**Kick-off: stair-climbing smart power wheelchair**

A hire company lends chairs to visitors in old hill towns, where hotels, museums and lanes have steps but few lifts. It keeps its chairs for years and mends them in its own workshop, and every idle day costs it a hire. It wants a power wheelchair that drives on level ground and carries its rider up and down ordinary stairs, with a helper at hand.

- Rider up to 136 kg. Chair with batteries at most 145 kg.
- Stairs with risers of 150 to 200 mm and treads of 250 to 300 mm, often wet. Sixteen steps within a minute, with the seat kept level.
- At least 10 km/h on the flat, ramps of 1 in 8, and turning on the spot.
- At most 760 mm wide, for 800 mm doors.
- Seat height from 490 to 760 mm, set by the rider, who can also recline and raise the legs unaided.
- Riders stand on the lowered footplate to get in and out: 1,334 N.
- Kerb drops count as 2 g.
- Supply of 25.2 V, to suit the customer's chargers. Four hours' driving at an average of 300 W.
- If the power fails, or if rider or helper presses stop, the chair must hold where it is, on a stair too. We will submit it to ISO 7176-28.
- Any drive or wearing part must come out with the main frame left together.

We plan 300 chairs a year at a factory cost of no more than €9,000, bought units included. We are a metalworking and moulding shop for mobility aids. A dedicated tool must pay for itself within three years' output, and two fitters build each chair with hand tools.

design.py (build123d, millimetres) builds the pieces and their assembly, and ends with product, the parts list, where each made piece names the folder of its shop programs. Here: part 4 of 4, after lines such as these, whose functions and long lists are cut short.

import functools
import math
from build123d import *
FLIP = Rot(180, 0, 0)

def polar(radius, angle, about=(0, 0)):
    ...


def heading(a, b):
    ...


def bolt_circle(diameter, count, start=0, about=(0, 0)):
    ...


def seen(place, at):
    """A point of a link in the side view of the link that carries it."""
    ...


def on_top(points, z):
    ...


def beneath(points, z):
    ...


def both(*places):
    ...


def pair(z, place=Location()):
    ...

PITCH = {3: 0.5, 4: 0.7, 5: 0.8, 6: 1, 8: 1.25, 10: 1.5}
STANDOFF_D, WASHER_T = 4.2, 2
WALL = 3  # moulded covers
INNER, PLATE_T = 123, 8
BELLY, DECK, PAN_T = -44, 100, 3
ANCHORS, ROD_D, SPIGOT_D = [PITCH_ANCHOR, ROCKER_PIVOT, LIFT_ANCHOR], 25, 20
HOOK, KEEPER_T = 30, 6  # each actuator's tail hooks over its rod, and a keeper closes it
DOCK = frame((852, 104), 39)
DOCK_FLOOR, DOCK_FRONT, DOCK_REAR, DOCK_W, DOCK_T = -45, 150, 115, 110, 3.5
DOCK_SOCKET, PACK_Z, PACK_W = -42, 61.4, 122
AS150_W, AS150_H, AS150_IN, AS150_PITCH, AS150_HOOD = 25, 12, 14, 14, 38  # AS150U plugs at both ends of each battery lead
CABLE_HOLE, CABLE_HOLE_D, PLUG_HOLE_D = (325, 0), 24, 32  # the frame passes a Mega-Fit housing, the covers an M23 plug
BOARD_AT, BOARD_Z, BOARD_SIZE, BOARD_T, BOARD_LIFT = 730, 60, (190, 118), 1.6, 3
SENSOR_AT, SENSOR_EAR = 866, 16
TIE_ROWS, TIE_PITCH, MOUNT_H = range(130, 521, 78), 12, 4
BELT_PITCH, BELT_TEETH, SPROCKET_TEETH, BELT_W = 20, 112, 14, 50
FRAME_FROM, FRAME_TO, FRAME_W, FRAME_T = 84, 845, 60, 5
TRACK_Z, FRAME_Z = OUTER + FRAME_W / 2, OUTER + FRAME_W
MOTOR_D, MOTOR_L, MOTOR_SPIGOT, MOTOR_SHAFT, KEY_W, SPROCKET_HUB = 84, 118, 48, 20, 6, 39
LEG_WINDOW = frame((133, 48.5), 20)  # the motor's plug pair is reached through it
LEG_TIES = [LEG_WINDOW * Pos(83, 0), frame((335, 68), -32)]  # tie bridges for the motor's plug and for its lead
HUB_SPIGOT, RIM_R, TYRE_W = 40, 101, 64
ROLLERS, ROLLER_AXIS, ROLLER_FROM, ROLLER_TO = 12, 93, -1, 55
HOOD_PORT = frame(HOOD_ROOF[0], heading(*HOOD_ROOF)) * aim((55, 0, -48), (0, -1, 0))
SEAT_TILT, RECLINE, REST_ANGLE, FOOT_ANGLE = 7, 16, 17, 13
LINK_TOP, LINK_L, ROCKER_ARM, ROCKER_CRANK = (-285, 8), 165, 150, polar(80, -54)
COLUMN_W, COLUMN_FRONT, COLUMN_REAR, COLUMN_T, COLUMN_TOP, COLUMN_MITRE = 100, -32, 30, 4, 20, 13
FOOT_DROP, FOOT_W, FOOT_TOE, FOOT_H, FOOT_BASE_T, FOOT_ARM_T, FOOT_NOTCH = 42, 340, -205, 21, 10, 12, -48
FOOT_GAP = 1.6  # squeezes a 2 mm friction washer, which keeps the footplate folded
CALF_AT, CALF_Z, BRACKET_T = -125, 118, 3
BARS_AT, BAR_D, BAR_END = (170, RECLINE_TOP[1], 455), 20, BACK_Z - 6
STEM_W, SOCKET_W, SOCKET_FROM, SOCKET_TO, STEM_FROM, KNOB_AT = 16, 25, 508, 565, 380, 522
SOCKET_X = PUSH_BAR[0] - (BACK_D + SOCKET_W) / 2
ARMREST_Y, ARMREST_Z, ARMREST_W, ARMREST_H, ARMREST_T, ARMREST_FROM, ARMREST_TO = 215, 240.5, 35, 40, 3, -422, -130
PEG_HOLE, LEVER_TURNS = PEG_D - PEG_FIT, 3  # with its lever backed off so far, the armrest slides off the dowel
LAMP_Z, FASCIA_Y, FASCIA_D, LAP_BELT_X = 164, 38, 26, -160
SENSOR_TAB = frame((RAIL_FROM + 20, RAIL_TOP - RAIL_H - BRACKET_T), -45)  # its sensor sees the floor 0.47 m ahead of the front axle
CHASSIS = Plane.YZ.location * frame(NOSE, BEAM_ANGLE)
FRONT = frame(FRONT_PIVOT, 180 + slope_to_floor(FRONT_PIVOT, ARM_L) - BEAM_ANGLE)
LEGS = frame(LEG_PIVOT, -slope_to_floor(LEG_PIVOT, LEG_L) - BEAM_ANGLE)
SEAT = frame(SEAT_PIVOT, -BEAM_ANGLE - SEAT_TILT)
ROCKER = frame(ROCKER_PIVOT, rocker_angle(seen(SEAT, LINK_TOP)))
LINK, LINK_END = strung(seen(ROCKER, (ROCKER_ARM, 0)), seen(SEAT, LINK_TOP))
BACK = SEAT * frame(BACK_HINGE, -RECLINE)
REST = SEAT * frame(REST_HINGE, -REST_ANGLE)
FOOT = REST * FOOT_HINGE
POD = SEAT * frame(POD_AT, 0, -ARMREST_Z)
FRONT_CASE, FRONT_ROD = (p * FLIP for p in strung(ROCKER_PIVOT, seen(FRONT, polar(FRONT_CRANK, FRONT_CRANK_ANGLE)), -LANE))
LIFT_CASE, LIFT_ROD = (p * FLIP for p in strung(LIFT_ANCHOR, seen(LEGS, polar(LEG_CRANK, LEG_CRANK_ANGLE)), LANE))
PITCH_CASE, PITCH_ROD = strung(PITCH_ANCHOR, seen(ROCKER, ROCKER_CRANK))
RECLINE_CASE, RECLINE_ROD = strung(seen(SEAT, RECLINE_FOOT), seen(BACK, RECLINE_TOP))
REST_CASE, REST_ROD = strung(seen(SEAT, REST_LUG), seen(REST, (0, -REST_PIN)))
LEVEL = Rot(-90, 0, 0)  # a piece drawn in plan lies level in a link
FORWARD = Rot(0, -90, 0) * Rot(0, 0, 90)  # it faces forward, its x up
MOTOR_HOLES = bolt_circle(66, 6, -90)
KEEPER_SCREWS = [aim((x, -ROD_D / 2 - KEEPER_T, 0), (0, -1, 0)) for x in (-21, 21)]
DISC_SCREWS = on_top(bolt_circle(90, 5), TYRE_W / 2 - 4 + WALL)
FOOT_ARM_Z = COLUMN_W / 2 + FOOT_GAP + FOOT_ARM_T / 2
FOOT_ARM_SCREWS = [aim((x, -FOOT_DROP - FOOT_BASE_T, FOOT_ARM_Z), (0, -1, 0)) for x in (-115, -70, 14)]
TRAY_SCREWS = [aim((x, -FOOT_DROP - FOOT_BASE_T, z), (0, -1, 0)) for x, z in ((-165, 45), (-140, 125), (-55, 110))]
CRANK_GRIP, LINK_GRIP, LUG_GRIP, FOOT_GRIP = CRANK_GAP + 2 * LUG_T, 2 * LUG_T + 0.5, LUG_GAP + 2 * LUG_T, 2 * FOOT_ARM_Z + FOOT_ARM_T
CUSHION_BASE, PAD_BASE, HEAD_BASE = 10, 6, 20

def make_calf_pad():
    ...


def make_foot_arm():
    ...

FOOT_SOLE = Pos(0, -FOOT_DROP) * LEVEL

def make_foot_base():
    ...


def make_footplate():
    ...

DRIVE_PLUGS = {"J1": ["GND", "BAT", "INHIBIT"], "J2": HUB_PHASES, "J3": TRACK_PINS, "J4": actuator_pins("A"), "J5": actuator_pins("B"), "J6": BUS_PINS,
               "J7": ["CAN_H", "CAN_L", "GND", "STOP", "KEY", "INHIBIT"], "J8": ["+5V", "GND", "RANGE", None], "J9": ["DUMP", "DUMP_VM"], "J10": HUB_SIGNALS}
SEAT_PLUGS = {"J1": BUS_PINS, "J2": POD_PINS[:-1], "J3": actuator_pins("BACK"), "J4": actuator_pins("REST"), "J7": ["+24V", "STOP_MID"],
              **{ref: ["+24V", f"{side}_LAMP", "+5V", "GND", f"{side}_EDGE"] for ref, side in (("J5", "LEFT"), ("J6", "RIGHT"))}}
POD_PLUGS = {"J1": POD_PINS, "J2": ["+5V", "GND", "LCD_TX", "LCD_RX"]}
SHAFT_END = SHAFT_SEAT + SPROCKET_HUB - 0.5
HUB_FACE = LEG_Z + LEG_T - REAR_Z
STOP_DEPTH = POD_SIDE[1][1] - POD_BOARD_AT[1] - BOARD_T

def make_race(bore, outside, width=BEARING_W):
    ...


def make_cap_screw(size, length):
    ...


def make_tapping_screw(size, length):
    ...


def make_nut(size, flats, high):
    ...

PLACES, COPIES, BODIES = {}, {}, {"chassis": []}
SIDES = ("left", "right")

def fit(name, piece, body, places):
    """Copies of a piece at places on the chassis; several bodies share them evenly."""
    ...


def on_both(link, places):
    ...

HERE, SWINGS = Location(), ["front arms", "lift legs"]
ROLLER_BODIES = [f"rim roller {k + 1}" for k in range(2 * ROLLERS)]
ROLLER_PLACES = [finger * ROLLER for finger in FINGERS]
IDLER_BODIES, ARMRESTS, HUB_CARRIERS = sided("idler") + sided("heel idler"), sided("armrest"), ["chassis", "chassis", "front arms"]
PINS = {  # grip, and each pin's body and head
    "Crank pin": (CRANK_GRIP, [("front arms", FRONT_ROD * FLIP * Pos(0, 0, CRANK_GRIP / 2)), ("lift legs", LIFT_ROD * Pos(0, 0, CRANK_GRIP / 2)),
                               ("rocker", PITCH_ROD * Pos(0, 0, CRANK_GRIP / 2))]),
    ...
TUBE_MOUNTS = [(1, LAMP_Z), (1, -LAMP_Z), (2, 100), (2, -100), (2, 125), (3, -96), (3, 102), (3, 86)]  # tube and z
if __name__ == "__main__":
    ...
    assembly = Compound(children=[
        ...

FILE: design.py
        *fit("Calf nut", make_nut(5, 8, 6.2), "leg rest", [PLACES[screw] * Pos(0, 0, -BRACKET_T - COLUMN_T) * FLIP for screw in COPIES["Calf screw"]]),  # Calf nut
        *fit("Calf pad", make_calf_pad(), "leg rest", both(REST * Pos(-4 - PAD_BASE, CALF_AT, CALF_Z) * FORWARD)),  # Calf pad
        *fit("Foot arm", make_foot_arm(), "footplate", pair(FOOT_ARM_Z, FOOT)),  # Foot arm
        *fit("Friction washer", make_race(13, 26, WASHER_T), "footplate", both(FOOT * Pos(0, 0, COLUMN_W / 2 + FOOT_GAP) * FLIP)),  # Friction washer
        *fit("Foot base", make_foot_base(), "footplate", [FOOT * FOOT_SOLE]),  # Foot base
        *fit("Foot arm screw", make_cap_screw(6, 20), "footplate", on_both(FOOT, FOOT_ARM_SCREWS)),  # Foot arm screw
        *fit("Footplate", make_footplate(), "footplate", [FOOT * FOOT_SOLE]),  # Footplate
        *fit("Footplate screw", make_tapping_screw(4.8, 22), "footplate", on_both(FOOT, TRAY_SCREWS)),  # Footplate screw
    ])

    def each(name, *numbers):
        return [f"{name}-{n}" for n in numbers] or COPIES[name]

    def half(name, side):
        count = len(COPIES[name]) // 2
        return COPIES[name][side * count:][:count]

    def at(place, *point):
        place = PLACES[place] if isinstance(place, str) else place
        return [round(v, 3) for v in (CHASSIS * place * Pos(*(point or (0, 0, 0)))).position]

    def way(place, *direction):
        place = PLACES[place] if isinstance(place, str) else place
        return [round(v, 6) for v in ((CHASSIS * place * Pos(*direction)).position - (CHASSIS * place).position).normalized()]

    LEFT, RIGHT, UP, DOWN = [1, 0, 0], [-1, 0, 0], way(HERE, 0, 1, 0), way(HERE, 0, -1, 0)
    OUTWARD, INWARD = (LEFT, RIGHT), (RIGHT, LEFT)

    # ---- What each piece is
    BLACK, SHELL, SILVER, SKIN = "#1d1f22 paint", "#25282d plastic", "#b9bdc6 paint", "#26282c plastic"
    MADE = {
        ("aluminium 6061-T6", BLACK): ["Side plate", "Track frame left", "Track frame right", "Front arm", "Front hub", "Armrest post", "Foot arm", "Foot base", "Pod bar", "Armrest stop"],
        ("aluminium 6061-T6", "anodised aluminium"): ["Sprocket", "Idler", "Pivot sleeve", "Pivot cap", "Arm ring", "Leg ring", "Cross member", "Rail plate"],
        ("aluminium 6063-T6", "#1c2831 paint"): ["Front housing"],
        ("aluminium 6063-T6", BLACK): ["Battery dock", "Leg rest column"],
        ("aluminium 6063-T6", "anodised aluminium"): ["Armrest tube", "Column spacer"],
        ("aluminium 5052-H32", BLACK): ["Belly pan", "Battery lid", "Leg cover", "Seat pan", "Back shell"],
        ("aluminium A356", "#33363b paint"): ["Rear leg left", "Rear leg right"],
        ("alloy steel 42CrMo4", "zinc steel"): ["Anchor rod", "Front shaft", "Leg shaft", "Stub axle", "Idler axle", "Seat pivot pin", *PINS],
        ("structural steel S355", "zinc steel"): ["Yoke cheek", "Yoke bridge", "Jack nut", "Bearing spacer", "Seat link", "Armrest sleeve", "Keeper"],
        ("structural steel S355", BLACK): ["Crank hub", "Front crank", "Leg crank", "Rocker hub", "Rocker plate", "Landing strut", "Seat rail", "Seat tube", "Seat bracket",
                                           "Pivot boss", "Link lug", "Leg rest lug", "Hinge tube", "Recline lug", "Back hinge clevis", "Headrest stem", "Headrest link",
                                           "Headrest block", "Headrest plate", "Calf bracket", "Rail sleeve", "Sensor tab"],
        ("structural steel S355", SILVER): ["Back frame", "Back bar", "Back lug", "Headrest socket", "Side pad bracket", "Grab handle"],
        ("alloy steel 42CrMo4", "blackened steel"): ["Roller finger"],
        ("acetal (POM)", "black plastic"): ["Landing roller", "Rocker bush", "Eye spacer"],
        ("zinc", "zinc"): ["Omni roller core"],
        ("HDPE", "black plastic"): ["Slide rail"],
        ("rubber CR", "black rubber"): ["Track belt"],
        ("rubber EPDM", "#3a3a3d plastic"): ["Tyre", "Omni roller tread"],
        ("ASA", SHELL): ["Hood", "Beam cover left", "Beam cover right", "Front mudguard left", "Front mudguard right", "Rear mudguard left", "Rear mudguard right",
                         "Fascia", "Back cover", "Tail insert"],
        ("ASA", SILVER): ["Side panel left", "Side panel right", "Tail pod left", "Tail pod right", "Wheel cover"],
        ("ASA", "#727986 paint"): ["Hub cap"],
        ("PA6-GF30", "black plastic"): ["Footplate"],
        ("PA12", "black plastic"): ["Pod inner half", "Pod outer half", "Board cover", "Controller cover"],
        ("PA12", "#b9bdc6 plastic"): ["Armrest plug"],
        ("foam", SKIN): ["Seat cushion", "Back cushion", "Headrest pad", "Side pad", "Calf pad", "Arm pad"],  # integral-skin polyurethane
        ("foam", "black rubber"): ["Controller gasket"],  # closed-cell EPDM
        ("FR4", "green"): ["Drive board", "Seat board", "Pod board"],
    }
    STANDARD = {  # screws that clamp metal to metal go in with medium thread lock; the foot arm screws are of class 10.9
        "ISO7380 M3x6": ["Facet screw", "Dock plug screw"], "ISO7380 M3x35": ["Drive board screw"], "ISO7380 M3x8": ["Sensor screw"], "ISO7380 M3x30": ["Seat board screw"],
        "ISO7380 M4x8": ["Lid screw", "Resistor screw"], "ISO7380 M4x35": ["Front mudguard bolt"], "ISO4032 M4": ["Front mudguard nut"],
        "ISO7380 M4x10": ["Hub cap screw", "Leg cover screw", "Wheel cover screw", "Cover screw", "Panel screw"], "ISO7380 M4x12": ["Hood screw"], "ISO10642 M4x12": ["Pan screw"],
        "ISO7380 M4x30": ["Tail screw"], "ISO7380 M5x10": ["Front mudguard screw", "Rear mudguard screw", "Seat pivot screw"], "ISO7380 M5x16": ["Calf screw"],
        "ISO7380 M6x20": ["Housing screw", "Gearmotor screw"], "ISO7380 M6x25": ["Finger screw"], "ISO7380 M6x35": ["Side pad screw", "Knuckle screw"], "ISO7380 M6x45": ["Plug screw"],
        "ISO7380 M8x40": ["Lap belt screw"], "ISO7380 M8x45": ["Armrest screw"], "ISO4762 M6x20": ["Hub motor screw", "Foot arm screw"], "ISO4762 M8x20": ["Anchor screw", "Axle screw", "Keeper screw"], "ISO4762 M8x30": ["Frame screw"],
        "ISO4762 M8x40": ["Post screw"], "ISO10642 M4x10": ["Rail screw"], "ISO10642 M10x25": ["Pivot cap screw"], "ISO4017 M10x60": ["Jack screw"],
        "ISO4026 M8x8": ["Collar screw"], "ISO4032 M10": ["Jack lock nut"], "ISO7040 M6": ["Plug nut", "Side pad nut", "Knuckle nut"], "ISO7040 M8": ["Lap belt nut"],
        "ISO7040 M5": ["Calf nut"], "ISO4032 M6": ["Socket nut"], "ISO7089 M3": ["Dock plug washer"], "ISO2338 6x18": ["Armrest peg"], "DIN6799 9": ["Pin clip"], "DIN6799 12": ["Axle clip"],
        "TAPPING 3.5x13": ["Fascia screw"], "TAPPING 3.5x25": ["Pod screw"], "TAPPING 4.8x22": ["Footplate screw"],
        "TAPPING 4.8x13": ["Seat pan screw", "Back shell screw", "Back cover screw", "Rail plate screw"], "STANDOFF M3x6": ["Drive board standoff"], "STANDOFF M3x8": ["Seat board standoff"],
        "BEARING 6004": ["Bearing inner ring", "Bearing outer ring"],
    }

    def unit(name, material, finish, grams, *threads):
        return {"bought": name, "material": material, "finish": finish, "grams": grams, "threads": [t for some in threads for t in some]}

    def threads(places, size, start, end, male=False, pitch=None):
        return [{"male": male, "d": size, "pitch": pitch or PITCH[size], "from": list((p * Pos(0, 0, -start)).position), "to": list((p * Pos(0, 0, -end)).position)} for p in places]

    GEARMOTOR = "geared brushless motor 24 V 250 W, 100:1 planetary, 64 N m at 30 rpm, spring-applied brake 2 N m, Hall encoder, lip seal, keyed 20 mm shaft"
    HUB_MOTOR = ("geared brushless hub motor 24 V 830 W, 12:1 planetary, 31 N m rated at 33 A, spring-applied brake 5 N m with detented quarter-turn hand release "
                 "and release microswitch, Hall encoder, sealed bearings")
    SCREW = "self-locking screw with steel backup nut, potentiometer, limit switches"
    LIFT = f"linear actuator 24 V 250 W, 10 kN, 20 kN static, 120 mm stroke, 8 mm/s, worm and {SCREW}, rod wiper"
    SWING, TILT = (f"linear actuator 24 V 170 W, 5 kN, 10 kN static, {stroke} mm stroke, 10 mm/s, {SCREW}, rod wiper" for stroke in (60, 105))
    INLINE = f"in-line linear actuator 24 V 65 W, 3 kN, 8 kN static, 60 mm stroke, 6 mm/s, {SCREW}"
    RAISE = f"in-line linear actuator 24 V 65 W, 2.5 kN, 8 kN static, 80 mm stroke, 9 mm/s, {SCREW}"
    JOYSTICK = "two-axis Hall joystick 3.3 V, two opposed outputs an axis, spring-centred, sealing flange and gaiter, with solder pins"
    HOOK_THREADS = threads(KEEPER_SCREWS, 8, KEEPER_T, KEEPER_T + 16)
    UNITS = {
        "Track gearmotor": unit(GEARMOTOR, "aluminium", "dark grey paint", 3300, threads(on_top(MOTOR_HOLES, 0), 6, 0, 14)),
        "Track gearmotor shaft": unit(GEARMOTOR, "steel", "steel", 260, threads([Pos(0, 0, SHAFT_END)], 8, 0, 20)),
        "Hub motor stator": unit(HUB_MOTOR, "aluminium", BLACK, 3400, threads(beneath(bolt_circle(66, 6), HUB_FACE), 6, 0, 16)),
        "Hub motor rotor": unit(HUB_MOTOR, "aluminium", "dark grey paint", 1800, threads(DISC_SCREWS, 4, WALL, WALL + 10)),
        "Lift actuator": unit(LIFT, "aluminium", "grey paint", 3900, HOOK_THREADS), "Lift actuator rod": unit(LIFT, "stainless steel", "stainless steel", 650),
        "Swing actuator": unit(SWING, "aluminium", "grey paint", 2200, HOOK_THREADS), "Swing actuator rod": unit(SWING, "stainless steel", "stainless steel", 550),
        "Inline actuator": unit(INLINE, "aluminium", "dark grey paint", 900), "Inline actuator rod": unit(INLINE, "stainless steel", "stainless steel", 200),
        "Pitch actuator": unit(TILT, "aluminium", "grey paint", 2200, HOOK_THREADS), "Pitch actuator rod": unit(TILT, "stainless steel", "stainless steel", 550),
        "Leg rest actuator": unit(RAISE, "aluminium", "dark grey paint", 1100), "Leg rest actuator rod": unit(RAISE, "stainless steel", "stainless steel", 400),
        "Brake release": unit(HUB_MOTOR, "PA6-GF30", "red plastic", 35),
        "Brake resistor": unit("aluminium-housed braking resistor 4.7 ohm 100 W, potted leads", "aluminium", "anodised aluminium", 115),
        "Joystick gaiter": unit(JOYSTICK, "silicone", "black rubber", 3),
        "Keypad": unit("self-adhesive membrane keypad, four keys, pinned tail", "PET", "#4a4e56 plastic", 3),
        **dict.fromkeys(("Seat tape", "Back tape"), unit("self-adhesive hook-and-loop tape 50 x 300, both halves", "fabric", "black fabric", 12)),
        "Knuckle lever": unit("clamp lever with M6 bush", "PA6-GF30", "black plastic", 14, threads([FLIP], 6, 0, 14)),
        "Roller bush": unit("self-lubricating polymer bush 6 x 8 x 10", "PA6-GF30", "grey plastic", 0.3),
        "Float shim": unit("shim ring DIN 988 35 x 45 x 1.5", "stainless steel", "stainless steel", 7),
        "Battery pack": unit("lithium-ion battery pack 25.2 V 25.6 Ah with BMS protection for 70 A (120 A for 10 s), thermistor, XLR charging socket and AS150U outlet with inhibit pin",
                             "PC-ABS", "#3b4a63 plastic", 4200),
        "Dock plug": unit("panel plug AS150U, 70 A, with signal pin", "PA6", "black plastic", 22),
        "Lid pad": unit("self-adhesive EPDM foam strip 15 x 3", "foam", "black rubber", 2), "Charging port cap": unit("blind grommet for a 24 mm hole", "rubber EPDM", "black rubber", 3),
        "Range sensor": unit("laser time-of-flight range sensor 5 V 0.3 W, analogue output, IP67", "PC", "black plastic", 20, threads(beneath([(0, SENSOR_EAR), (0, -SENSOR_EAR)], 0), 3, 0, 7)),
        "Joystick base": unit(JOYSTICK, "PA6", "black plastic", 45), "Joystick": unit(JOYSTICK, "PA6", "black plastic", 12),
        "Display": unit("2.8 inch serial TFT touch display module 5 V 0.6 W with sealed cover lens", "PC", "#10233f plastic", 40),
        "Emergency stop button": unit("emergency stop button 16 mm, latching, normally closed, 30 V 1 A", "PA6", "red plastic", 22, threads([HERE], 16, 0, 10, True, 1)),
        **dict.fromkeys(("Stop button nut", "Lamp nut"), unit("panel nut M16x1", "PA6", "black plastic", 1, threads([HERE], 16, WALL, WALL + 4, pitch=1))),
        "Power button": unit("latching push switch 12 mm, sealed, 30 V 1 A", "PA6", "grey plastic", 9, threads([HERE], 12, 0, 10, True, 0.75)),
        "Power button nut": unit("panel nut M12x0.75", "PA6", "black plastic", 1, threads([HERE], 12, WALL, WALL + 4, pitch=0.75)),
        "Front lamp": unit("amber LED marker lamp 24 V 1 W with M16 stem", "PC", "#f0a030 plastic", 25, threads([HERE], 16, 0, 10, True, 1)),
        "Rear reflector": unit("self-adhesive red reflector 72 x 24", "acrylic", "#d02020 plastic", 8),
        "Side reflector": unit("self-adhesive white reflector 72 x 24", "acrylic", "#dfe2e6 plastic", 8),
        "Lap belt": unit("lap belt, 38 mm webbing with buckle and steel end plates", "fabric", "black fabric", 180),
        "Clamp lever": unit("indexing clamp lever with M8x48 stud", "PA6-GF30", "#34363b plastic", 150, threads([HERE], 8, 0, 48, True)),
        "Headrest thumb screw": unit("thumb screw M6x12", "steel", "black plastic", 15, threads([HERE], 6, 0, 12, True)),
        "Cover standoff": unit("hexagon standoff M4x60, male-female", "steel", "zinc steel", 25, threads([HERE], 4, 0, 7, True), threads([Pos(0, 0, FRAME_W)], 4, 0, 10)),
        "Shaft collar": unit("set collar DIN 705 A25", "steel", "zinc steel", 92, threads([LEVEL], 8, -20, -ROD_D / 2)),
        "Roller pin": unit("hardened stainless dowel pin ISO 8734 6 x 45", "stainless steel 420", "stainless steel", 10),
        "Cross pin": unit("heavy spring pin ISO 8752 12 x 50", "spring steel", "blackened steel", 28),
        "Belt cord": unit(f"endless woven aramid cord band {BELT_TEETH * BELT_PITCH} x 46 x 0.8, 20 kN", "fabric", "yellow fabric", 85),
        "Friction washer": unit("self-adhesive rubber washer 13 x 26 x 2, 80 Shore A", "rubber EPDM", "black rubber", 1),
        "Bush shim": unit("shim ring DIN 988 42 x 52 x 1", "stainless steel", "stainless steel", 6),
        "Shaft bush": unit("flanged sintered bronze bush 35 x 41 x 30", "sintered bronze", "bronze", 85),
        "Seat bush": unit("wrapped PTFE-lined bush 20 x 23 x 20", "bronze", "bronze", 15),
        "Link bush": unit("wrapped PTFE-lined bush 12 x 14 x 6", "bronze", "bronze", 2),
        "Idler shim": unit("shim washer 20 x 27 x 0.5", "stainless steel", "stainless steel", 1),
        "Axle washer": unit("large washer ISO 7093, 8.4 x 24 x 2", "steel", "zinc steel", 6),
        "Thermal pad": unit("thermal pad, silicone gap filler 114 x 20 x 3.5", "silicone", "#8fa6c0 plastic", 18),
        **dict.fromkeys(("Tie mount", "Back tie mount", "Pan tie mount", "Post tie mount"), unit("self-adhesive cable tie mount 12.5 x 12.5", "PA6", "black plastic", 0.4)),
        "Rail end cap": unit("ribbed tube insert 40 x 25", "LDPE", "black plastic", 4), "Armrest end cap": unit("ribbed tube insert 40 x 35", "LDPE", "black plastic", 5),
        "Frame grommet": unit("slit sleeved cable grommet for a 24 mm hole, 68 long", "rubber EPDM", "black rubber", 16),
        "Hood grommet": unit("slit cable grommet for a 24 mm hole", "rubber EPDM", "black rubber", 3),
        "Grommet": unit("slit cable grommet for a 32 mm hole", "rubber EPDM", "black rubber", 6),
    }
    pieces = {name: {"folder": name.lower().replace(" ", "_"), "material": material, "finish": finish} for (material, finish), names in MADE.items() for name in names}
    pieces |= {name: {"bought": size} for size, names in STANDARD.items() for name in names} | UNITS

    # ---- Joins; the welds are MIG fillets, but the rail sleeves' ends are fused and dressed flush
    def joins(kind, some, others):
        return [[a, others[k * len(others) // len(some)], kind] for k, a in enumerate(some)]

    def all_to_all(kind, some, others):
        return [[a, b, kind] for a in some for b in others]

    LEG_COPIES = ["Rear leg left-1", "Rear leg right-1"]
    JOINS = [
        *joins("weld", each("Front crank") + each("Leg crank"), each("Crank hub")), *joins("weld", each("Rocker plate"), each("Rocker hub")),
        *all_to_all("weld", each("Seat rail"), each("Seat tube")), *all_to_all("weld", each("Seat bracket"), each("Seat tube", 2, 3)),
        *joins("weld", each("Pivot boss"), each("Seat bracket")), *joins("weld", each("Leg rest lug") + each("Link lug") + each("Recline lug"), each("Seat tube")),
        *joins("weld", each("Leg rest lug"), each("Hinge tube")), *joins("weld", each("Back hinge clevis"), each("Seat tube", 3)),
        *joins("weld", each("Back bar") + each("Headrest socket"), each("Back frame")), *joins("weld", each("Back lug"), each("Back bar", 2)),
        *joins("weld", each("Headrest block"), each("Headrest plate")), *joins("weld", each("Yoke cheek"), each("Yoke bridge")),
        *joins("weld", each("Rail sleeve"), each("Seat rail")), *joins("weld", each("Socket nut"), each("Headrest socket")),
        *joins("weld", each("Sensor tab"), each("Seat rail")), *joins("weld", each("Grab handle"), each("Back frame")),
        *joins("press", each("Pivot sleeve"), each("Side plate")), *joins("press", each("Shaft bush"), each("Pivot sleeve")),
        *joins("press", each("Rocker bush"), each("Rocker hub")), *joins("press", each("Link bush"), each("Seat link")), *joins("press", each("Seat bush"), each("Pivot boss")),
        *joins("press", each("Cross pin"), each("Crank hub")), *joins("press", each("Cross pin"), ["Front shaft-1", "Leg shaft-1"]),
        *joins("press", each("Armrest peg"), each("Armrest post")),
        *joins("press", each("Bearing outer ring"), each("Idler") + each("Front hub")), *joins("press", each("Roller bush"), each("Omni roller core")),
        *(j for side in (0, 1) for j in joins("glue", half("Roller pin", side), half("Roller finger", side)[-1:] + half("Roller finger", side)[:-1])),  # retaining compound
        *joins("press", each("Drive board standoff"), each("Belly pan")), *joins("press", each("Seat board standoff"), each("Seat pan")),  # self-clinching
        *joins("press", each("Rail end cap"), each("Seat rail")), *joins("press", each("Armrest end cap"), each("Armrest tube")),  # their ribs grip
        *joins("overmould", each("Omni roller tread"), each("Omni roller core")), *joins("overmould", each("Track belt"), each("Belt cord")),
        *joins("solder", ["Joystick base-1", "Emergency stop button-1", "Power button-1", "Keypad-1"], each("Pod board")),
        *joins("glue", each("Tie mount"), [f"Seat tube-{n}" for n, _ in TUBE_MOUNTS]), *joins("glue", each("Back tie mount"), each("Back bar", 1, 2)),
        ["Post tie mount-1", "Armrest post-2", "glue"],
        *joins("glue", each("Tyre"), each("Hub motor rotor")), *joins("glue", each("Rear reflector"), LEG_COPIES), *joins("glue", each("Side reflector"), each("Tail insert")),
        *(j for soft, hard in (("Lid pad", "Battery lid"), ("Pan tie mount", "Seat pan"), ("Friction washer", "Foot arm"),
                               ("Seat tape", "Seat pan"), ("Seat tape", "Seat cushion"), ("Back tape", "Back shell"), ("Back tape", "Back cushion"),
                               ("Controller gasket", "Belly pan"), ("Headrest pad", "Headrest plate"), ("Side pad", "Side pad bracket"),
                               ("Calf pad", "Calf bracket"), ("Arm pad", "Armrest tube"), ("Thermal pad", "Belly pan")) for j in joins("glue", each(soft), each(hard))),
    ]

    # ---- Axes
    def hinge(name, on, moves, place, limits=None, **more):
        return {"name": name, "type": "hinge", "on": on, "moves": moves, "at": at(place), "axis": LEFT, **({"range": limits} if limits else {}), **more}

    def angle_of(link):
        return heading(seen(link, (0, 0)), seen(link, (1, 0)))

    TOE = (FOOT_NOTCH, FOOT_H - FOOT_DROP)
    FOOT_FOLD = round(heading((0, 0), TOE) % 360 + FOOT_ANGLE - math.degrees(math.acos(COLUMN_FRONT / math.hypot(*TOE))), 1)

    ACTUATORS = [  # name, the links at its two eyes, its places, shortest and longest length
        ("front", "chassis", "front arms", FRONT_CASE, FRONT_ROD, 380, 440), ("lift", "chassis", "lift legs", LIFT_CASE, LIFT_ROD, 312, 432),
        ("pitch", "chassis", "rocker", PITCH_CASE, PITCH_ROD, 310, 415), ("recline", "seat", "backrest", RECLINE_CASE, RECLINE_ROD, 270, 330),
        ("leg rest", "seat", "leg rest", REST_CASE, REST_ROD, 305, 385),
    ]
    JOINTS = [
        hinge("front swing", "chassis", "front arms", FRONT, [-25, 20]),
        hinge("seat lift legs", "chassis", "lift legs", LEGS, [round(end - angle_of(LEGS)) for end in (-67, 27)]),
        hinge("seat pitch", "chassis", "seat", SEAT, [round(end - angle_of(SEAT)) for end in (-52, -12)],
              after={"leg rest": REST_ANGLE - 70, "recline": RECLINE - 8}),  # the controller keeps leg rest and back off the chassis, by limits that follow the pitch
        hinge("recline", "seat", "backrest", BACK, [RECLINE - 30, RECLINE]),
        hinge("leg rest", "seat", "leg rest", REST, [REST_ANGLE - 70, REST_ANGLE], after={"seat pitch": -15}),
        hinge("footplate", "leg rest", "footplate", FOOT, [-FOOT_FOLD, 0], holds_by=["Friction washer-1", "Leg rest column-1"]),
        hinge("rocker", "chassis", "rocker", ROCKER),
        {"name": "headrest", "type": "slide", "on": "backrest", "moves": "headrest", "at": at(BACK, SOCKET_X, KNOB_AT, 0), "axis": way(BACK, 0, 1, 0),
         "range": [0, SOCKET_TO - STEM_FROM + 5], "comes_out": True, "holds_by": ["Headrest thumb screw-1", "Headrest stem-1"]},
        {"name": "joystick", "type": "ball", "on": "right armrest", "moves": "joystick", "at": at("Joystick-1"), "axis": way(POD, 0, 1, 0),
         "range": [-18, 18], "holds_by": ["Joystick base-1", "Joystick-1"]},  # it keeps no setting: a spring in its base centres it
        *(hinge(body, f"{SIDES[k // ROLLERS]} front wheel", body, place * Pos(0, 0, 40), axis=way(place, 0, 0, 1)) for k, (body, place) in enumerate(zip(ROLLER_BODIES, ROLLER_PLACES))),
    ]
    LOOPS, UNLOCKED = [], [out[0] * LEVER_TURNS * PITCH[8] for out in OUTWARD]
    for k, side in enumerate(SIDES):
        for body, on, piece in (("sprocket", "chassis", "Sprocket"), ("idler", "chassis", "Idler"), ("front wheel", "front arms", "Front hub"), ("rear wheel", "lift legs", "Tyre"),
                                ("landing roller", "lift legs", "Landing roller"), ("seat link", "rocker", "Seat link")):
            JOINTS.append(hinge(f"{side} {body}".replace("sprocket", "track"), on, f"{side} {body}", each(piece)[k]))
        JOINTS += [hinge(f"{side} heel idler", "chassis", f"{side} heel idler", f"Idler-{k + 3}"),
                   hinge(f"{side} clamp lever", "seat", f"{side} clamp lever", f"Clamp lever-{k + 1}", [0, 360 * 11],
                         type="screw", axis=OUTWARD[k], pitch=PITCH[8], comes_out=True),
                   hinge(f"{side} armrest", "seat", f"{side} armrest", f"Armrest sleeve-{k + 1}", {"turn": [-90, 0], "slide": sorted((0, UNLOCKED[k]))}, type="turn-slide",
                         after={f"{side} clamp lever": 360 * LEVER_TURNS, f"{side} armrest.slide": UNLOCKED[k]}, holds_by=[f"Clamp lever-{k + 1}", f"Armrest tube-{k + 1}"]),
                   hinge(f"{side} brake release", "lift legs", f"{side} brake release", PLACES[f"Brake release-{k + 1}"] * Pos(0, 0, HUB_FACE - 12), [0, 90],
                         holds_by=[f"Hub motor stator-{k + 1}", f"Brake release-{k + 1}"])]
        LOOPS.append({"between": [f"{side} seat link", "seat"], "at": at(each("Seat link")[k], LINK_L, 0, 0), "axis": LEFT})
    for name, on, link, case, rod, shortest, longest in ACTUATORS:
        length = math.dist(at(case), at(rod))
        JOINTS += [hinge(f"{name} eye", on, f"{name} actuator", case),
                   {"name": f"{name} stroke", "type": "slide", "on": f"{name} actuator", "moves": f"{name} rod", "at": at(case, 220, 0, 0), "axis": way(case, 1, 0, 0),
                    "range": [round(shortest - length, 1), round(longest - length, 1)]}]
        LOOPS.append({"between": [f"{name} rod", link], "at": at(rod), "axis": LEFT})

    def drive(joint, case, output, number, rated, peak, speed):
        return {"joint": joint, "by": [f"{case}-{number}", f"{output}-{number}"], "rated": rated, "peak": peak, "speed": speed, "brake": True}

    DRIVES = [
        *(drive(f"{side} track", "Track gearmotor", "Track gearmotor shaft", k + 1, 64, 135, 180) for k, side in enumerate(SIDES)),  # 1.44 kN a belt at 0.14 m/s
        *(drive(f"{side} rear wheel", "Hub motor stator", "Hub motor rotor", k + 1, 31, 70, 1530) for k, side in enumerate(SIDES)),  # 12 km/h
        # Each actuator pushes a lever and is rated at that lever's hinge; its "brake" is its self-locking screw
        drive("seat lift legs", "Lift actuator", "Lift actuator rod", 1, 640, 800, 6),  # 10 kN on 64 to 80 mm while the wheels carry; full load asks 570
        drive("front swing", "Swing actuator", "Swing actuator rod", 1, 310, 350, 8),  # 5 kN on 62 to 70 mm; full load asks 220
        drive("seat pitch", "Pitch actuator", "Pitch actuator rod", 1, 650, 750, 4),  # 5 kN on 141 to 155 mm through the rocker; full load asks 510
        drive("recline", "Inline actuator", "Inline actuator rod", 1, 195, 215, 5),  # 3 kN on 65 to 73 mm; the trunk asks 160
        drive("leg rest", "Leg rest actuator", "Leg rest actuator rod", 1, 100, 180, 8),  # 2.5 kN on 40 to 73 mm; the legs ask 56; the rider standing at the footplate's toe, 6.5 kN static
    ]

    # ---- Order of assembly
    def put(copies, direction=None, travel=80):
        copies = [copies] if isinstance(copies, str) else copies
        return {"put": copies, **({"from": direction, "travel": travel} if direction else {})}

    def led(copies, *moves):
        return put(copies) | {"path": [[v * travel for v in direction] for direction, travel in moves]}

    def along_own(copies, travel=40, axis=(0, 0, 1)):
        """Each copy comes in along its own axis, as screws and pins do."""
        ways = {}
        for copy in each(copies) if isinstance(copies, str) else copies:
            ways.setdefault(tuple(round(v, 5) for v in way(copy, *axis)), []).append(copy)
        return [put(some, list(direction), travel) for direction, some in ways.items()]

    def from_sides(copies, travel=80):
        return [put(copy, out, travel) for copy, out in zip(each(copies) if isinstance(copies, str) else copies, OUTWARD)]

    def pinned(name, *numbers):
        pins = [copy for kind in PINS for copy in each(kind)]
        clips = [f"Pin clip-{pins.index(copy) + 1}" for copy in each(name, *numbers)]
        return along_own(each(name, *numbers), PINS[name][0] + 6) + along_own(clips, 20, (-1, 0, 0))

    def group(name, *steps):
        return {"group": name, "steps": list(steps)}

    def bearings(first, spacer):
        inner, outer = each("Bearing inner ring", first, first + 1), each("Bearing outer ring", first, first + 1)
        return [put([inner[0], outer[0]], way(inner[0], 0, 0, 1), 30), put(spacer, way(inner[1], 0, 0, 1), 40), put([inner[1], outer[1]], way(inner[1], 0, 0, 1), 30)]

    ORDER = []
    for k, (name, plates, actuator, number) in enumerate((("front", "Front crank", "Swing actuator", 1), ("lift", "Leg crank", "Lift actuator", 1))):
        ORDER += [group(f"{name} drive", put(f"Crank hub-{k + 1}"), *from_sides(plates, 20),
                        put([f"{actuator}-{number}", f"{actuator} rod-{number}"], way(f"{actuator}-{number}", -1, 0, 0), 60), *pinned("Crank pin", k + 1))]
    for k, side in enumerate(SIDES):
        n, out, inward = k + 1, OUTWARD[k], INWARD[k]
        fingers, pins, cores, treads = (half(name, k) for name in ("Roller finger", "Roller pin", "Omni roller core", "Omni roller tread"))
        ORDER += [group(f"{side} roller {r + 1}", put(cores[r]), *along_own([treads[r]], 65), *along_own(half("Roller bush", k)[2 * r:][:2]))
                  for r in range(ROLLERS)]  # the tread is moulded on
        for name, first in (("first", 0), ("second", ROLLERS // 2)):
            steps = [put(fingers[first - 1])]
            for r in range(first, first + ROLLERS // 2):
                steps += [put(what, way(pins[r], 0, 0, 1), 90) for what in (pins[r], f"@{side} roller {r + 1}", fingers[r])]
            ORDER.append(group(f"{side} {name} half rim", *steps[:-1]))
        ORDER += [
            group(f"{side} front wheel", put(f"@{side} first half rim"), put(f"@{side} second half rim", way(pins[ROLLERS // 2 - 1], 0, 0, 1), 120),
                  put(f"Front hub-{n}", inward), *along_own(half("Finger screw", k)), *bearings(9 + 2 * k, f"Bearing spacer-{n + 4}")),
            group(f"{side} front arm", put(f"Front arm-{n}"), put(f"Stub axle-{n}", out, 40), put(f"Axle washer-{n + 2}", inward, 10), put(f"Axle screw-{n + 2}", inward, 30),
                  put(f"Front mudguard {side}-1", out), *along_own(half("Front mudguard screw", k)),
                  *along_own(half("Front mudguard bolt", k)), *along_own(half("Front mudguard nut", k)), put(f"@{side} front wheel", out),
                  put(f"Axle washer-{n + 4}", out), put(f"Axle screw-{n + 4}", out), put(f"Hub cap-{n}", out), *along_own(half("Hub cap screw", k))),
            group(f"{side} leg", put(LEG_COPIES[k]), put(f"Rear mudguard {side}-1", out), *along_own(half("Rear mudguard screw", k)),
                  put([f"Hub motor stator-{n}", f"Hub motor rotor-{n}", f"Brake release-{n}"], out, 120), *along_own(half("Hub motor screw", k), 60), put(f"Tyre-{n}", out),
                  put(f"Wheel cover-{n}", out), *along_own(half("Wheel cover screw", k)), *along_own([f"Rear reflector-{n}"], 8),
                  put(f"Leg cover-{n}", inward), *along_own(half("Leg cover screw", k))),
            group(f"{side} side", put(f"Side plate-{n}"), put([f"Track gearmotor-{n}", f"Track gearmotor shaft-{n}"], inward), *along_own(half("Gearmotor screw", k)),
                  put(half("Pivot sleeve", k), inward)),
            group(f"{side} jack", put(f"Jack screw-{n}"), put(f"Jack lock nut-{n}", way(HERE, -1, 0, 0), 40)),
            group(f"{side} belt", put(f"Belt cord-{n}"), put(f"Track belt-{n}", LEFT)),  # the cord is laid in the belt's mould
            *(group(f"idler {i}", put(f"Idler-{i}"), *bearings(2 * i - 1, f"Bearing spacer-{i}")) for i in (n, n + 2)),
            group(f"{side} yoke", put(f"Yoke bridge-{n}"), *from_sides(half("Yoke cheek", k), 10),
                  *(step for i in (n, n + 2) for step in (put(f"@idler {i}", DOWN), put(each("Idler shim", 2 * i - 1, 2 * i), DOWN), put(f"Idler axle-{i}", out),
                                                          *along_own(each("Axle clip", 2 * i - 1, 2 * i), 25, (-1, 0, 0))))),
            group(f"{side} track frame", put(f"Track frame {side}-1"), put(f"Slide rail-{n}", DOWN), *along_own(half("Rail screw", k)), put(f"Jack nut-{n}", out),
                  put(f"@{side} jack", way(HERE, 1, 0, 0), 200), put(f"@{side} yoke", way(HERE, 1, 0, 0), 130)),
            group(f"{side} post", put(f"Armrest post-{n}"), put(f"Armrest peg-{n}", out, 20)),
            group(f"{side} armrest", put(f"Armrest tube-{n}"), put(half("Armrest sleeve", k), inward), *along_own([f"Armrest end cap-{n}"])),
            group(f"{side} link", put(f"Seat link-{n}"), put(half("Link bush", k), out, 10)),
        ]
    ORDER += [
        group("rocker", put("Rocker hub-1"), *from_sides("Rocker plate", 20), *along_own("Rocker bush"), *from_sides(["@left link", "@right link"], 20),
              *pinned("Link pin", 1, 2)),
        group("dock", put("Battery dock-1"), *along_own("Dock plug"), *along_own("Dock plug washer"), *along_own("Dock plug screw")),
        group("lid", put("Battery lid-1"), *along_own("Lid pad", 6, (0, -1, 0)), *along_own("Charging port cap")),
        group("electronics", put("Belly pan-1"), put(each("Drive board standoff"), DOWN, 10), put([*each("Thermal pad"), "Controller gasket-1"], UP), put(each("Drive board"), UP),
              put("Controller cover-1", UP), *along_own("Drive board screw"), put(each("Brake resistor"), UP), *along_own("Resistor screw"),
              put("Range sensor-1", UP), *along_own(each("Sensor screw", 1, 2))),
        group("cradle", put("Seat rail-2"), put(each("Seat tube"), LEFT), put("Seat rail-1", LEFT), *along_own("Rail sleeve"),
              *(put(each(name), way(SEAT, 0, -1, 0)) for name in ("Seat bracket", "Link lug", "Leg rest lug", "Recline lug", "Sensor tab")), *along_own("Pivot boss", 30),
              put("Hinge tube-1", LEFT), put(each("Back hinge clevis"), way(SEAT, 1, 0, 0)), *along_own("Seat bush", 30), *along_own("Tie mount"), *along_own("Rail end cap"),
              *(led(sensor, (way(sensor, 0, 0, 1), 2.3), (way(SEAT * SENSOR_TAB, 1, 0, 0), 60)) for sensor in each("Range sensor", 2, 3)), *along_own(each("Sensor screw")[2:]),
              put(["Leg rest actuator-1", "Leg rest actuator rod-1"], way(REST_CASE, 1, 0, 0)), *pinned("Lug pin", 7),
              put(["Inline actuator-1", "Inline actuator rod-1"], way(RECLINE_CASE, 1, 0, 0)), *pinned("Lug pin", 5),
              *from_sides(["@left post", "@right post"]), *along_own("Post screw", 45), *along_own("Post tie mount", 10),
              put("Leg rest column-1", way(REST, -1, 0, 0)), *pinned("Column pin", 1), put(each("Column spacer"), way(REST, 1, 0, 0)), *pinned("Column pin", 2)),
        group("fascia", put("Fascia-1"), *along_own("Front lamp"), *along_own("Lamp nut", 30, (0, 0, -1))),
        group("seat pan", put("Seat pan-1"), *along_own("Pan tie mount"),
              *along_own("Seat board standoff", 12, (0, 0, -1)), *along_own("Seat board"), *along_own("Board cover"), *along_own("Seat board screw"),
              put("@fascia", way("Fascia-1", 0, 0, 1), 40), *along_own("Fascia screw")),
        group("back", put("Back frame-1"), *(put(bar_, way(BACK, 0, -1, 0), y + 50) for bar_, y in zip(each("Back bar")[::-1], BARS_AT[::-1])),
              put(each("Back lug") + each("Grab handle"), way(BACK, 1, 0, 0)), put("Headrest socket-1", way(BACK, 0, 1, 0)), *along_own("Socket nut"), *along_own("Back tie mount"),
              *along_own("Back shell"), *along_own("Back shell screw"),
              *from_sides("Side pad bracket"), *along_own("Side pad screw"), *along_own("Side pad nut", 20), *along_own("Back tape"), *along_own("Back cushion", 200),
              put(each("Side pad"), way(BACK, -1, 0, 0), 150)),
        group("headrest", put("Headrest plate-1"), put("Headrest block-1", way(BACK, 1, 0, 0)), put("Headrest link-2", RIGHT), put("Headrest stem-1", LEFT), put("Headrest link-1", LEFT),
              *along_own("Knuckle screw"), *along_own("Knuckle nut"), *along_own("Knuckle lever"), *along_own("Headrest pad")),
        group("footplate", put("Foot base-1"), put(each("Foot arm"), way(FOOT, 0, 1, 0)), *along_own("Foot arm screw"), *along_own("Friction washer", 20),
              *along_own("Footplate", 80), *along_own("Footplate screw")),
        group("rider's stop", put("Emergency stop button-1"), *along_own(["Stop button nut-1"], 50, (0, 0, -1))),
        group("power button", put("Power button-1"), *along_own("Power button nut", 50, (0, 0, -1))),
        group("pod board", put("Pod board-1"), put("@power button", way(POD, 0, 1, 0)), *along_own("Keypad", 60),
              put(["Joystick base-1", "Joystick-1", "Joystick gaiter-1"], way(POD, 0, 1, 0)), put("@rider's stop", way(POD, 0, 1, 0))),
        group("pod", put("Pod outer half-1"), put("@pod board", LEFT), put("Display-1", LEFT), put("Pod bar-1", LEFT), put("Pod inner half-1", LEFT), *along_own("Pod screw", 60)),
        group("back cover", put("Back cover-1"), *along_own(["Emergency stop button-2"], 60), *along_own(["Stop button nut-2"], 80, (0, 0, -1))),
        put("@right side"),
        *(put(what, LEFT, 280) for what in (each("Anchor rod") + each("Cross member") + ["Front housing-1"], "@dock", ["Eye spacer-2", "Shaft collar-2"],
                                             "Shaft collar-5", "Shaft collar-4", "@rocker", each("Shaft collar", 1, 3, 6), "Eye spacer-1", "@left side")),
        *along_own("Housing screw"), *along_own("Facet screw"),
        *along_own("Collar screw", 150), *from_sides(["@left track frame", "@right track frame"]), *along_own("Frame screw", 100), *along_own("Anchor screw", 100),
        led(["Pitch actuator-1", "Pitch actuator rod-1"], (way(PITCH_CASE, 0, 1, 0), 28), (UP, 200)), led("Crank pin-3", (LEFT, CRANK_GRIP + 8), (UP, 200)),
        led("Pin clip-3", (way("Pin clip-3", -1, 0, 0), 20), (RIGHT, 30), (UP, 200)),
        *(led(what, (way(case, 0, 1, 0), 28), (UP, 200)) for what, case in (("@front drive", FRONT_CASE), ("@lift drive", LIFT_CASE))),
        *along_own("Keeper", 120, (0, -1, 0)), *along_own("Keeper screw", 120), *along_own("Bush shim"), *along_own("Shaft bush"),
        *along_own("Sprocket", 60), *along_own(each("Axle washer", 1, 2)), *along_own(each("Axle screw", 1, 2)), *from_sides(["@left belt", "@right belt"]),  # with the jack screws backed off
        put(["Front shaft-1", "Leg shaft-1"], LEFT, 500), *along_own("Cross pin", 80), put("@electronics", DOWN), *along_own("Pan screw"),
        put(each("Battery pack"), way(DOCK, 1, 0, 0), 220), put("@lid", way(DOCK, 1, 0, 0), 40), *along_own("Lid screw"),
        put("Hood-1", way(LINK, 1, 0, 0), 250), *along_own("Hood screw"), *along_own("Hood grommet", 20),
        put("@cradle", way(SEAT, 0, 1, 0), 500), *along_own("Seat pivot pin"), *along_own("Seat pivot screw"),
        *(led(f"Link pin-{k + 3}", (INWARD[k], 18), (way(SEAT, -1, -1, 0), 60), (OUTWARD[k], 400)) for k in (0, 1)),
        *(led(f"Pin clip-{k + 6}", (way(LINK, -1, 0, 0), 40), (OUTWARD[k], 400)) for k in (0, 1)),
        *along_own("Frame grommet", 80), *along_own("Cover standoff"), *from_sides(["Beam cover left-1", "Beam cover right-1"], 160), *along_own("Cover screw"),
        *from_sides(["Side panel left-1", "Side panel right-1"], 100), *along_own("Panel screw"), *along_own("Grommet"),
        *from_sides(["Tail pod left-1", "Tail pod right-1"]), *from_sides("Tail insert"),
        *along_own("Tail screw"), *along_own("Side reflector"), *along_own("Float shim", 100), *along_own("Arm ring", 60), *along_own("Leg ring", 100),
        *from_sides(["@left front arm", "@right front arm"]), *from_sides(["@left leg", "@right leg"]), *from_sides("Landing strut"),
        put(each("Landing roller"), way(LEGS, 0, -1, 0), 40), *pinned("Lug pin", 1, 2), *along_own("Pivot cap"), *along_own("Pivot cap screw"),
        put("@seat pan", way(SEAT, 0, 1, 0), 250), *along_own("Seat pan screw"), *along_own("Seat tape"), *along_own("Seat cushion", 250),
        put("Lap belt-1", way(SEAT, 0, 1, 0), 250), *along_own("Lap belt screw"),
        *(led(f"Lap belt nut-{k + 1}", (INWARD[k], 16), (way(SEAT, -1, -0.25, 0), 130), (OUTWARD[k], 250)) for k in (0, 1)),
        put("@back", way(BACK, -0.3, 1, 0), 120), *pinned("Lug pin", 3, 4, 6), put("@back cover", way(BACK, 1, 0.2, 0), 70), *along_own("Back cover screw"),
        put("@headrest", way(BACK, 0, 1, 0), 220), *along_own("Headrest thumb screw"),
        *from_sides("Calf bracket"), *along_own("Calf screw"), *(led(nut, (way(nut, 0, 0, 1), 11), (way(REST, 1, 0, 0), 25), (way(nut, 0, 0, -1), 400)) for nut in each("Calf nut")),
        *along_own("Calf pad"), put("@footplate", way(FOOT, -1, 0, 0), 120), *pinned("Foot pin"),
        *from_sides("Armrest stop"), *along_own("Armrest screw", 60), *from_sides("Rail plate"), *along_own("Rail plate screw"),
        *from_sides(["@left armrest", "@right armrest"]), *along_own("Clamp lever", 60), put(each("Armrest plug"), way(SEAT, -1, 0, 0)),
        put("@pod", way(SEAT, -1, 0, 0)), *along_own("Plug screw", 50), *along_own("Plug nut"), put(each("Arm pad"), way(SEAT, -1, 1, 0), 20),
    ]

    # ---- Wiring
    # Rails: each 25.2 V pack feeds its drive board (BAT, 70 A plugs, AWG8, fuse 60 A). Relay K1 (70 A) makes VM for the motors (60 A, 110 A peak),
    #   once 47 ohm have precharged it. VM feeds the hub motor, TRACK_VM (fuse 20 A) the track motor and LINEAR_VM (fuse 20 A) the chassis actuators.
    #   The power button pulls in K3 on both boards, which makes +24V (fuse 1 A) for the logic (12 V, 5 V 1 A, 3.3 V 0.2 A), lamps and stop loop; off, nothing draws.
    #   K2 makes BRAKE_24V (fuse 1.5 A) from the pack, never from VM. SEAT_VM (from VM, fuse 5 A) feeds the seat's actuators.
    # Stop loop: +24V, helper's button, rider's button, the coils of K1 and K2 and the gate of all bridge enables on both boards. Opening it cuts every drive
    #   and closes the four brakes, whatever the processors do. A charger or a pack's BMS pulls INHIBIT low, which drops K2 and the enables on both sides.
    #   So does the microswitch of either hub brake's hand release, which closes to GND: the chair doesn't drive while it freewheels.
    # Each drive board: hub motor J2 (33 A, 75 A peak, three shunts) with its Hall encoder, brake and release switch on J10, track motor J3 (three 55 A half bridges, Hall encoder,
    #   brake), braking resistor J9 (fuse 8 A, switched in from 31 V), link J7. Left board: seat pitch actuator J4, lift actuator J5.
    #   Right board: front actuator J4, seat bus J6, rear range sensor J8. Each actuator has its potentiometer.
    # Seat board: bus J1, pod J2, recline J3 and leg rest J4 (3.6 A bridges), a lamp and a stair edge sensor on each of J5 and J6, helper's button J7, tilt sensor.
    #   J2, J5 and J6 have one row and the others two, so no lead fits a header with another pin-out.
    # Pod board: cable J1, touch display J2, horn; joystick, keypad, rider's button and power button are soldered in.
    # The boards' rear plugs go in on the bench, but for the packs', which are plugged with the belly pan held off. The front ones are plugged and tied from above,
    #   before the hood goes on. Each hub motor parts from its harness at a plug pair in the leg.
    COLOURS = {"GND": "black", "BAT": "red", "+24V": "red", "+5V": "red", "+3V3": "red", "CAN_H": "yellow", "CAN_L": "green"}
    BY_PIN = ["red", "white", "grey", "brown", "violet", "blue", "orange", "green", "pink", "yellow", "white-blue", "white-red", "white-green", "white-brown"]
    PLUGS = {"Drive board": DRIVE_PLUGS, "Seat board": SEAT_PLUGS, "Pod board": POD_PLUGS}

    def socket(board, ref, **more):
        return {"board": board, "ref": ref, "keyed": "coloured housing and label", **more}

    def lead(copy, point, out, by="lead", **more):
        return {"on": copy, "by": by, "at": at(copy, *point), "out": way(copy, *out), **more}

    def tie(copy, link, point, along=(1, 0, 0)):
        return {"tie": copy, "at": at(link, *point), "along": way(link, *along)}

    def via(link, *points, side=1):
        return [at(link, x, y, side * z) for x, y, z in points]

    def on_pan(lane, d, rows):
        return [tie("Belly pan-1", HERE, (x, BELLY + d / 2 + 0.3, lane * TIE_PITCH)) for x in TIE_ROWS[::-1][:rows]]

    def on_mount(copy, d):
        return tie(copy, copy, (0, 0, MOUNT_H + d / 2 + 0.2))

    def under_tube(number, z, d):
        return on_mount(f"Tie mount-{TUBE_MOUNTS.index((number, z)) + 1}", d)

    def wires(end, far, size, power=(), amps=0.2, near="a", shift=0, only=None):
        """Wires from a board's plug, pin to pin; the pins in power carry the amps."""
        return [[net, f"{near}.{k}", f"{far}.{k + shift}", f"{size} {COLOURS.get(net, BY_PIN[k - 1])}".strip(), amps if k in power else 0.2]
                for k, net in enumerate(PLUGS[end["board"][:-2]][end["ref"]], 1) if net and (not only or k in only)]

    def loom(name, after, ends, routes, cover=None, **cores):
        """A harness whose runs go from end to end along holds and points; a later run branches off at a hold, h1, h2 and so on."""
        lengths, holds, runs = iter(FREE_LENGTHS.get(name, ())), {}, []
        for first, *route, last in routes:
            run = [first, next(lengths, 0)]
            for step in route:
                if isinstance(step, dict):
                    holds[f"h{len(holds) + 1}"] = step
                run += [f"h{len(holds)}", next(lengths, 0)] if isinstance(step, dict) else [step]
            runs.append({"via": [*run, last], **({"cover": cover} if cover else {})})
        return {"name": name, "after": after, "ends": ends, "holds": holds, "runs": runs, **cores}

    def harness(name, after, start, end, route=(), wire="", cable=None, cover=None, power=(), amps=0.2, heavy=""):
        """Loose wires or one cable, from a board's plug to one end."""
        cores = {"wires": wires(start, "b", wire, power, amps)}
        if cable:
            cores = {"cables": [{"kind": cable[0], "d": cable[1], "from": "a", "to": "b",
                                 "cores": [[net, a[2:], b[2:], colour + heavy * (int(a[2:]) in power), load] for net, a, b, colour, load in cores["wires"]]}]}
        return loom(name, after, {"a": start, "b": end}, [["a", *route, "b"]], cover, **cores)

    FREE_LENGTHS = {
        "Left track motor": [113, 78, 79, 78, 78, 79, 100], "Right track motor": [108, 78, 79, 78, 78, 79, 99],
        "Left hub motor": [74, 130, 79, 205, 295, 75], "Right hub motor": [64, 125, 79, 220, 295, 75],
        **{f"{side} {name}": lengths for side in ("Left", "Right") for name, lengths in (
            ("battery", [170]), ("motor lead", [95, 115]), ("braking resistor", [160]), ("lamp and edge sensor", [75, 235, 85, 40]))},
        "Pitch actuator": [110, 81, 175], "Front actuator": [120], "Lift actuator": [185], "Rear range sensor": [100], "Board link": [160], "Seat bus": [215, 145, 80],
        "Recline actuator": [95, 185], "Leg rest actuator": [110, 300], "Helper's stop": [75, 250, 155, 120], "Control pod": [45, 245, 285, 59], "Display": [70],
    }
    MOTOR_CABLE = {"cable": ("10x0.14 robot cable", 8.2), "power": (6, 8, 10), "amps": 10, "heavy": " 1.3 mm2"}
    ACTUATOR_CABLE = {"cable": ("5x0.25 robot cable", 7), "power": (4, 6), "amps": 7, "heavy": " 1.3 mm2"}
    INLINE_CABLE = {"cable": ("5x0.25 robot cable", 5.2), "power": (4, 6), "amps": 2.7}
    HUB_LOOM_D, SENSOR_LEAD = 12.4, ((0, SENSOR_EAR + 5, 7), (0, 1, 0))
    BOARDS, SEAT_PCB, POD_PCB = each("Drive board"), "Seat board-1", "Pod board-1"
    HARNESSES = []
    for k, side in enumerate(("Left", "Right")):
        s, n, leg = 1 - 2 * k, k + 1, PLACES[LEG_COPIES[k]]
        inlet = socket(BOARDS[k], "J1", out=way(HERE, 1, 0, 0), amps=70)
        outlet = lead(f"Dock plug-{n}", (0, 0, 5), (0, 0, 1), "solder",  # soldered on the bench, before the dock goes in
                      pins={pin: at(DOCK, DOCK_FLOOR - 5, DOCK_SOCKET + y, s * PACK_Z + z) for pin, y, z in (("1", 0, -AS150_PITCH / 2), ("2", 0, AS150_PITCH / 2), ("3", 3, 0))})
        phases, signals, corner = socket(BOARDS[k], "J2"), socket(BOARDS[k], "J10"), socket(SEAT_PCB, f"J{5 + k}")
        hub_wires = wires(phases, "b", "AWG14 silicone", range(1, 7), 16.5) + wires(signals, "b", "AWG24 flex", (6, 7), 0.4, near="c", shift=6)
        coupling = {"body": "lift legs", "by": "M23 14", "at": at(leg * LEG_WINDOW, 62, 0, 15 * s)}
        HARNESSES += [
            harness(f"{side} battery", f"Dock plug screw-{2 * n}", inlet, outlet, via(Pos(0, 0, s * BOARD_Z), (874, -24, 31), (854, -6, 48), (812, 8, 36)))
            | {"wires": [*wires(inlet, "b", "AWG8 silicone", (1, 2), 60, only=(1, 2)), ["INHIBIT", "a.3", "b.3", "AWG18 silicone grey", 0.1]]},
            harness(f"{side} track motor", "@electronics", socket(BOARDS[k], "J3", amps=13), lead(f"Track gearmotor-{n}", (*polar(MOTOR_D / 2, -25 * s), -75), (*polar(1, -25 * s), 0)),
                    on_pan((3, -4)[k], 8.2, 6), **MOTOR_CABLE),
            loom(f"{side} hub motor", "@electronics",
                 {"a": phases, "c": signals, "b": coupling | {"out": way(leg * LEG_WINDOW, -1, 0, 0), "mates": f"{side} motor lead.a", "after": f"@{SIDES[k]} leg"}},
                 [["a", {"at": at(HERE, 560, -33, (72, -20)[k]), "along": way(HERE, 1, 0, (0.5, 0)[k])}, *on_pan((4, -2)[k], HUB_LOOM_D, 3)[1:],
                   *via(HERE, (318, -14, 72), (*CABLE_HOLE, INNER - 6), (*CABLE_HOLE, TRACK_Z), side=s),
                   {"by": f"Grommet-{n}", "at": at(f"Grommet-{n}", 0, 0, -1.5), "along": OUTWARD[k], "after": f"Grommet-{n}"},
                   *via(HERE, (331, 12, 228), (352, 40, 230), (395, 50, 216), side=s), *via(leg, (45, 40, -12), (90, 35, 4), side=s), "b"], ["c", "h1"]],
                 "sleeve", wires=hub_wires),
            loom(f"{side} motor lead", f"Leg cover-{n}",
                 {"a": coupling | {"out": way(leg * LEG_WINDOW, 1, 0, 0), "mates": f"{side} hub motor.b"},
                  "b": lead(f"Hub motor stator-{n}", (*polar(HUB_SPIGOT / 2, 150 * s), HUB_FACE - 18), (*polar(1, 150 * s), 0))},
                 [["a", tie(f"Leg cover-{n}", leg * LEG_TIES[1], (0, 0, s * (HUB_LOOM_D / 2 + 0.3))), "b"]], "sleeve", wires=[[net, "a" + pin[1:], pin, *rest] for net, _, pin, *rest in hub_wires]),
            harness(f"{side} braking resistor", "@electronics", socket(BOARDS[k], "J9", out=way(HERE, -1, 0, 0)), lead(f"Brake resistor-{n}", (32.5, 0, 12), (1, 0, 0)),
                    wire="AWG18 silicone", power=(1, 2), amps=4.6),
            loom(f"{side} lamp and edge sensor", "@seat pan",
                 {"a": corner, "b": lead(f"Front lamp-{n}", (0, 0, -10), (0, 0, -1)), "c": lead(f"Range sensor-{n + 1}", *SENSOR_LEAD)},
                 [["a", under_tube(2, 100 * s, 4.8), under_tube(1, LAMP_Z * s, 4.8), "b"], ["h2", "c"]], "sleeve",
                 wires=wires(corner, "b", "AWG24", only=(1, 2)) + wires(corner, "c", "AWG24", shift=-2, only=(3, 4, 5))),
        ]
    HARNESSES += [
        harness("Pitch actuator", "@electronics", socket(BOARDS[0], "J4"), lead("Pitch actuator-1", (60, -25, 0), (0, -1, 0)), on_pan(2, 7, 2), **ACTUATOR_CABLE),
        harness("Front actuator", "@electronics", socket(BOARDS[1], "J4"), lead("Swing actuator-1", (60, -25, 0), (0, -1, 0)), **ACTUATOR_CABLE),
        harness("Lift actuator", "@electronics", socket(BOARDS[0], "J5", amps=13), lead("Lift actuator-1", (91, -14, 21), (1, 0, 0)),
                via(HERE, (590, -22, 35), (612, -8, 66), (632, 30, 66)), **ACTUATOR_CABLE | {"amps": 10.5}),
        harness("Rear range sensor", "Sensor screw-2", socket(BOARDS[1], "J8"), lead("Range sensor-1", *SENSOR_LEAD), wire="AWG26", cover="twisted"),
        harness("Board link", "Sensor screw-2", socket(BOARDS[0], "J7"), socket(BOARDS[1], "J7"), via(HERE, (852, -18, 10), (852, -14, -70)), wire="AWG24", cover="twisted"),
        harness("Seat bus", "Sensor screw-2", socket(BOARDS[1], "J6"), socket(SEAT_PCB, "J1", after="@seat pan"),
                [*via(HERE, (848, -5, -82), (800, 35, -66)), {"by": "Hood grommet-1", "at": at(HOOD_PORT, 0, 0, -1.5), "along": way(HOOD_PORT, 0, 0, 1), "after": "Hood grommet-1"},
                 *via(SEAT, (-38, 48, -58), (-75, 38, -82)), under_tube(3, -96, 6) | {"after": "@seat pan"}],
                wire="AWG20 flex", cover="braid", power=(2, 6), amps=3.5),
        harness("Recline actuator", "@seat pan", socket(SEAT_PCB, "J3"), lead("Inline actuator-1", (25, 0, 10), (0, 0, 1)), [under_tube(3, 102, 5.2)], **INLINE_CABLE),
        harness("Leg rest actuator", "@seat pan", socket(SEAT_PCB, "J4"), lead("Leg rest actuator-1", (8, 12, 0), (0, 1, 0)),
                [*via(SEAT, (-226, 48, 100)), under_tube(2, 125, 5.2), *via(SEAT, (-400, 2, 70))], **INLINE_CABLE),
        harness("Helper's stop", "@back", socket(SEAT_PCB, "J7", out=LEFT), lead("Emergency stop button-2", (0, 0, -STOP_DEPTH), (0, 0, -1), "solder", pitch=5, row=LEFT),
                [under_tube(3, 86, 3.4), *via(SEAT, (-78, 45, 80)), *via(BACK, (14, 90, 50)), *(on_mount(mount, 3.4) for mount in each("Back tie mount")),
                 *via(BACK, (6, 360, 78))], wire="AWG24 flex", cover="sleeve"),
        harness("Control pod", "@pod", socket(SEAT_PCB, "J2"), socket(POD_PCB, "J1"),
                [on_mount("Pan tie mount-1", 5.6), *via(SEAT, (-240, 22, -160), (-268, -4, -195), (-266, 35, -218)),
                 on_mount("Post tie mount-1", 5.6), *via(SEAT, (-300, 140, -222), (-335, 150, -235)),
                 tie("Armrest tube-2", SEAT, (-385, ARMREST_Y - ARMREST_H / 2 - 3.1, -ARMREST_Z))], cable=("7x0.25 robot cable", 5.6)),
        harness("Display", "Display-1", socket(POD_PCB, "J2"), lead("Display-1", (15, 0, -8.1), (0, 0, -1), "JST PH 4", row=RIGHT), wire="AWG28"),
    ]

    product = {
        "name": "Stair-climbing smart power wheelchair",
        "yearly": 300,
        "pieces": pieces,
        "bodies": BODIES,
        "joins": JOINS,
        "joints": JOINTS,
        "loops": LOOPS,
        "stops": [{"joint": "footplate", "at": 0, "between": ["Foot base-1", "Leg rest column-1"]},
                  {"joint": "footplate", "at": -FOOT_FOLD, "between": ["Footplate-1", "Leg rest column-1"]},
                  {"joint": "headrest", "at": 0, "between": ["Headrest link-1", "Headrest socket-1"]},
                  *({"joint": f"{side} armrest.{move}", "at": end, "between": [f"Armrest tube-{k + 1}", f"{stop}-{k + 1}"]} for k, side in enumerate(SIDES)
                    for move, end, stop in (("turn", 0, "Armrest stop"), ("turn", -90, "Armrest stop"), ("slide", 0, "Armrest post"), ("slide", UNLOCKED[k], "Clamp lever")))],
        "bends": [["Joystick gaiter-1", "Joystick-1"]],
        "couples": [{"follows": idler, "drive": f"{SIDES[k % 2]} track", "between": [f"Idler-{k + 1}", f"Sprocket-{k % 2 + 1}"], "belt": f"Track belt-{k % 2 + 1}"}
                    for k, idler in enumerate(IDLER_BODIES)],
        "rolls": {"along": [0, -1, 0], "wheels": [*([f"{side} front wheel", *half("Omni roller tread", k)] for k, side in enumerate(SIDES)),
                                                  *([f"{side} rear wheel", f"Tyre-{k + 1}"] for k, side in enumerate(SIDES))]},
        "drives": DRIVES,
        "tools": [{"on": "Seat cushion-1", "at": at(SEAT, -300, 110, 0), "payload_kg": 136}],
        "carries": [{"on": ["Seat cushion-1"], "newtons": 1334}],
        "order": ORDER,
        "harnesses": HARNESSES,
        "show": [
            {"move": {"roll": 400, "joystick.tilt": 15}, "seconds": 1.2},
            {"move": {"seat pitch": -16, "recline": 14, "leg rest": -20, "joystick.tilt": 0}, "seconds": 1.2},
            {"move": {"seat lift legs": 58, "front swing": -24}, "seconds": 1.2},
            {"move": {"left track": -360, "right track": -360, "joystick.tilt": -15}, "seconds": 1.2, "steady": True},
            {"move": {"seat lift legs": 0, "front swing": 0, "seat pitch": 0, "recline": 0, "leg rest": 0, "joystick.tilt": 0}, "seconds": 1.4},
        ],
        "spec": {"grams": 125000, "size": [685, None, None], "volts": 25.2, "watts": 300, "run_hours": 4, "use": "vehicle, outdoor",
                 "loads": [{"on": "Footplate-1", "newtons": 1334, "way": [0, 0, -1], "at": at(FOOT * FOOT_SOLE, -110, 0, FOOT_H)}]},
    }
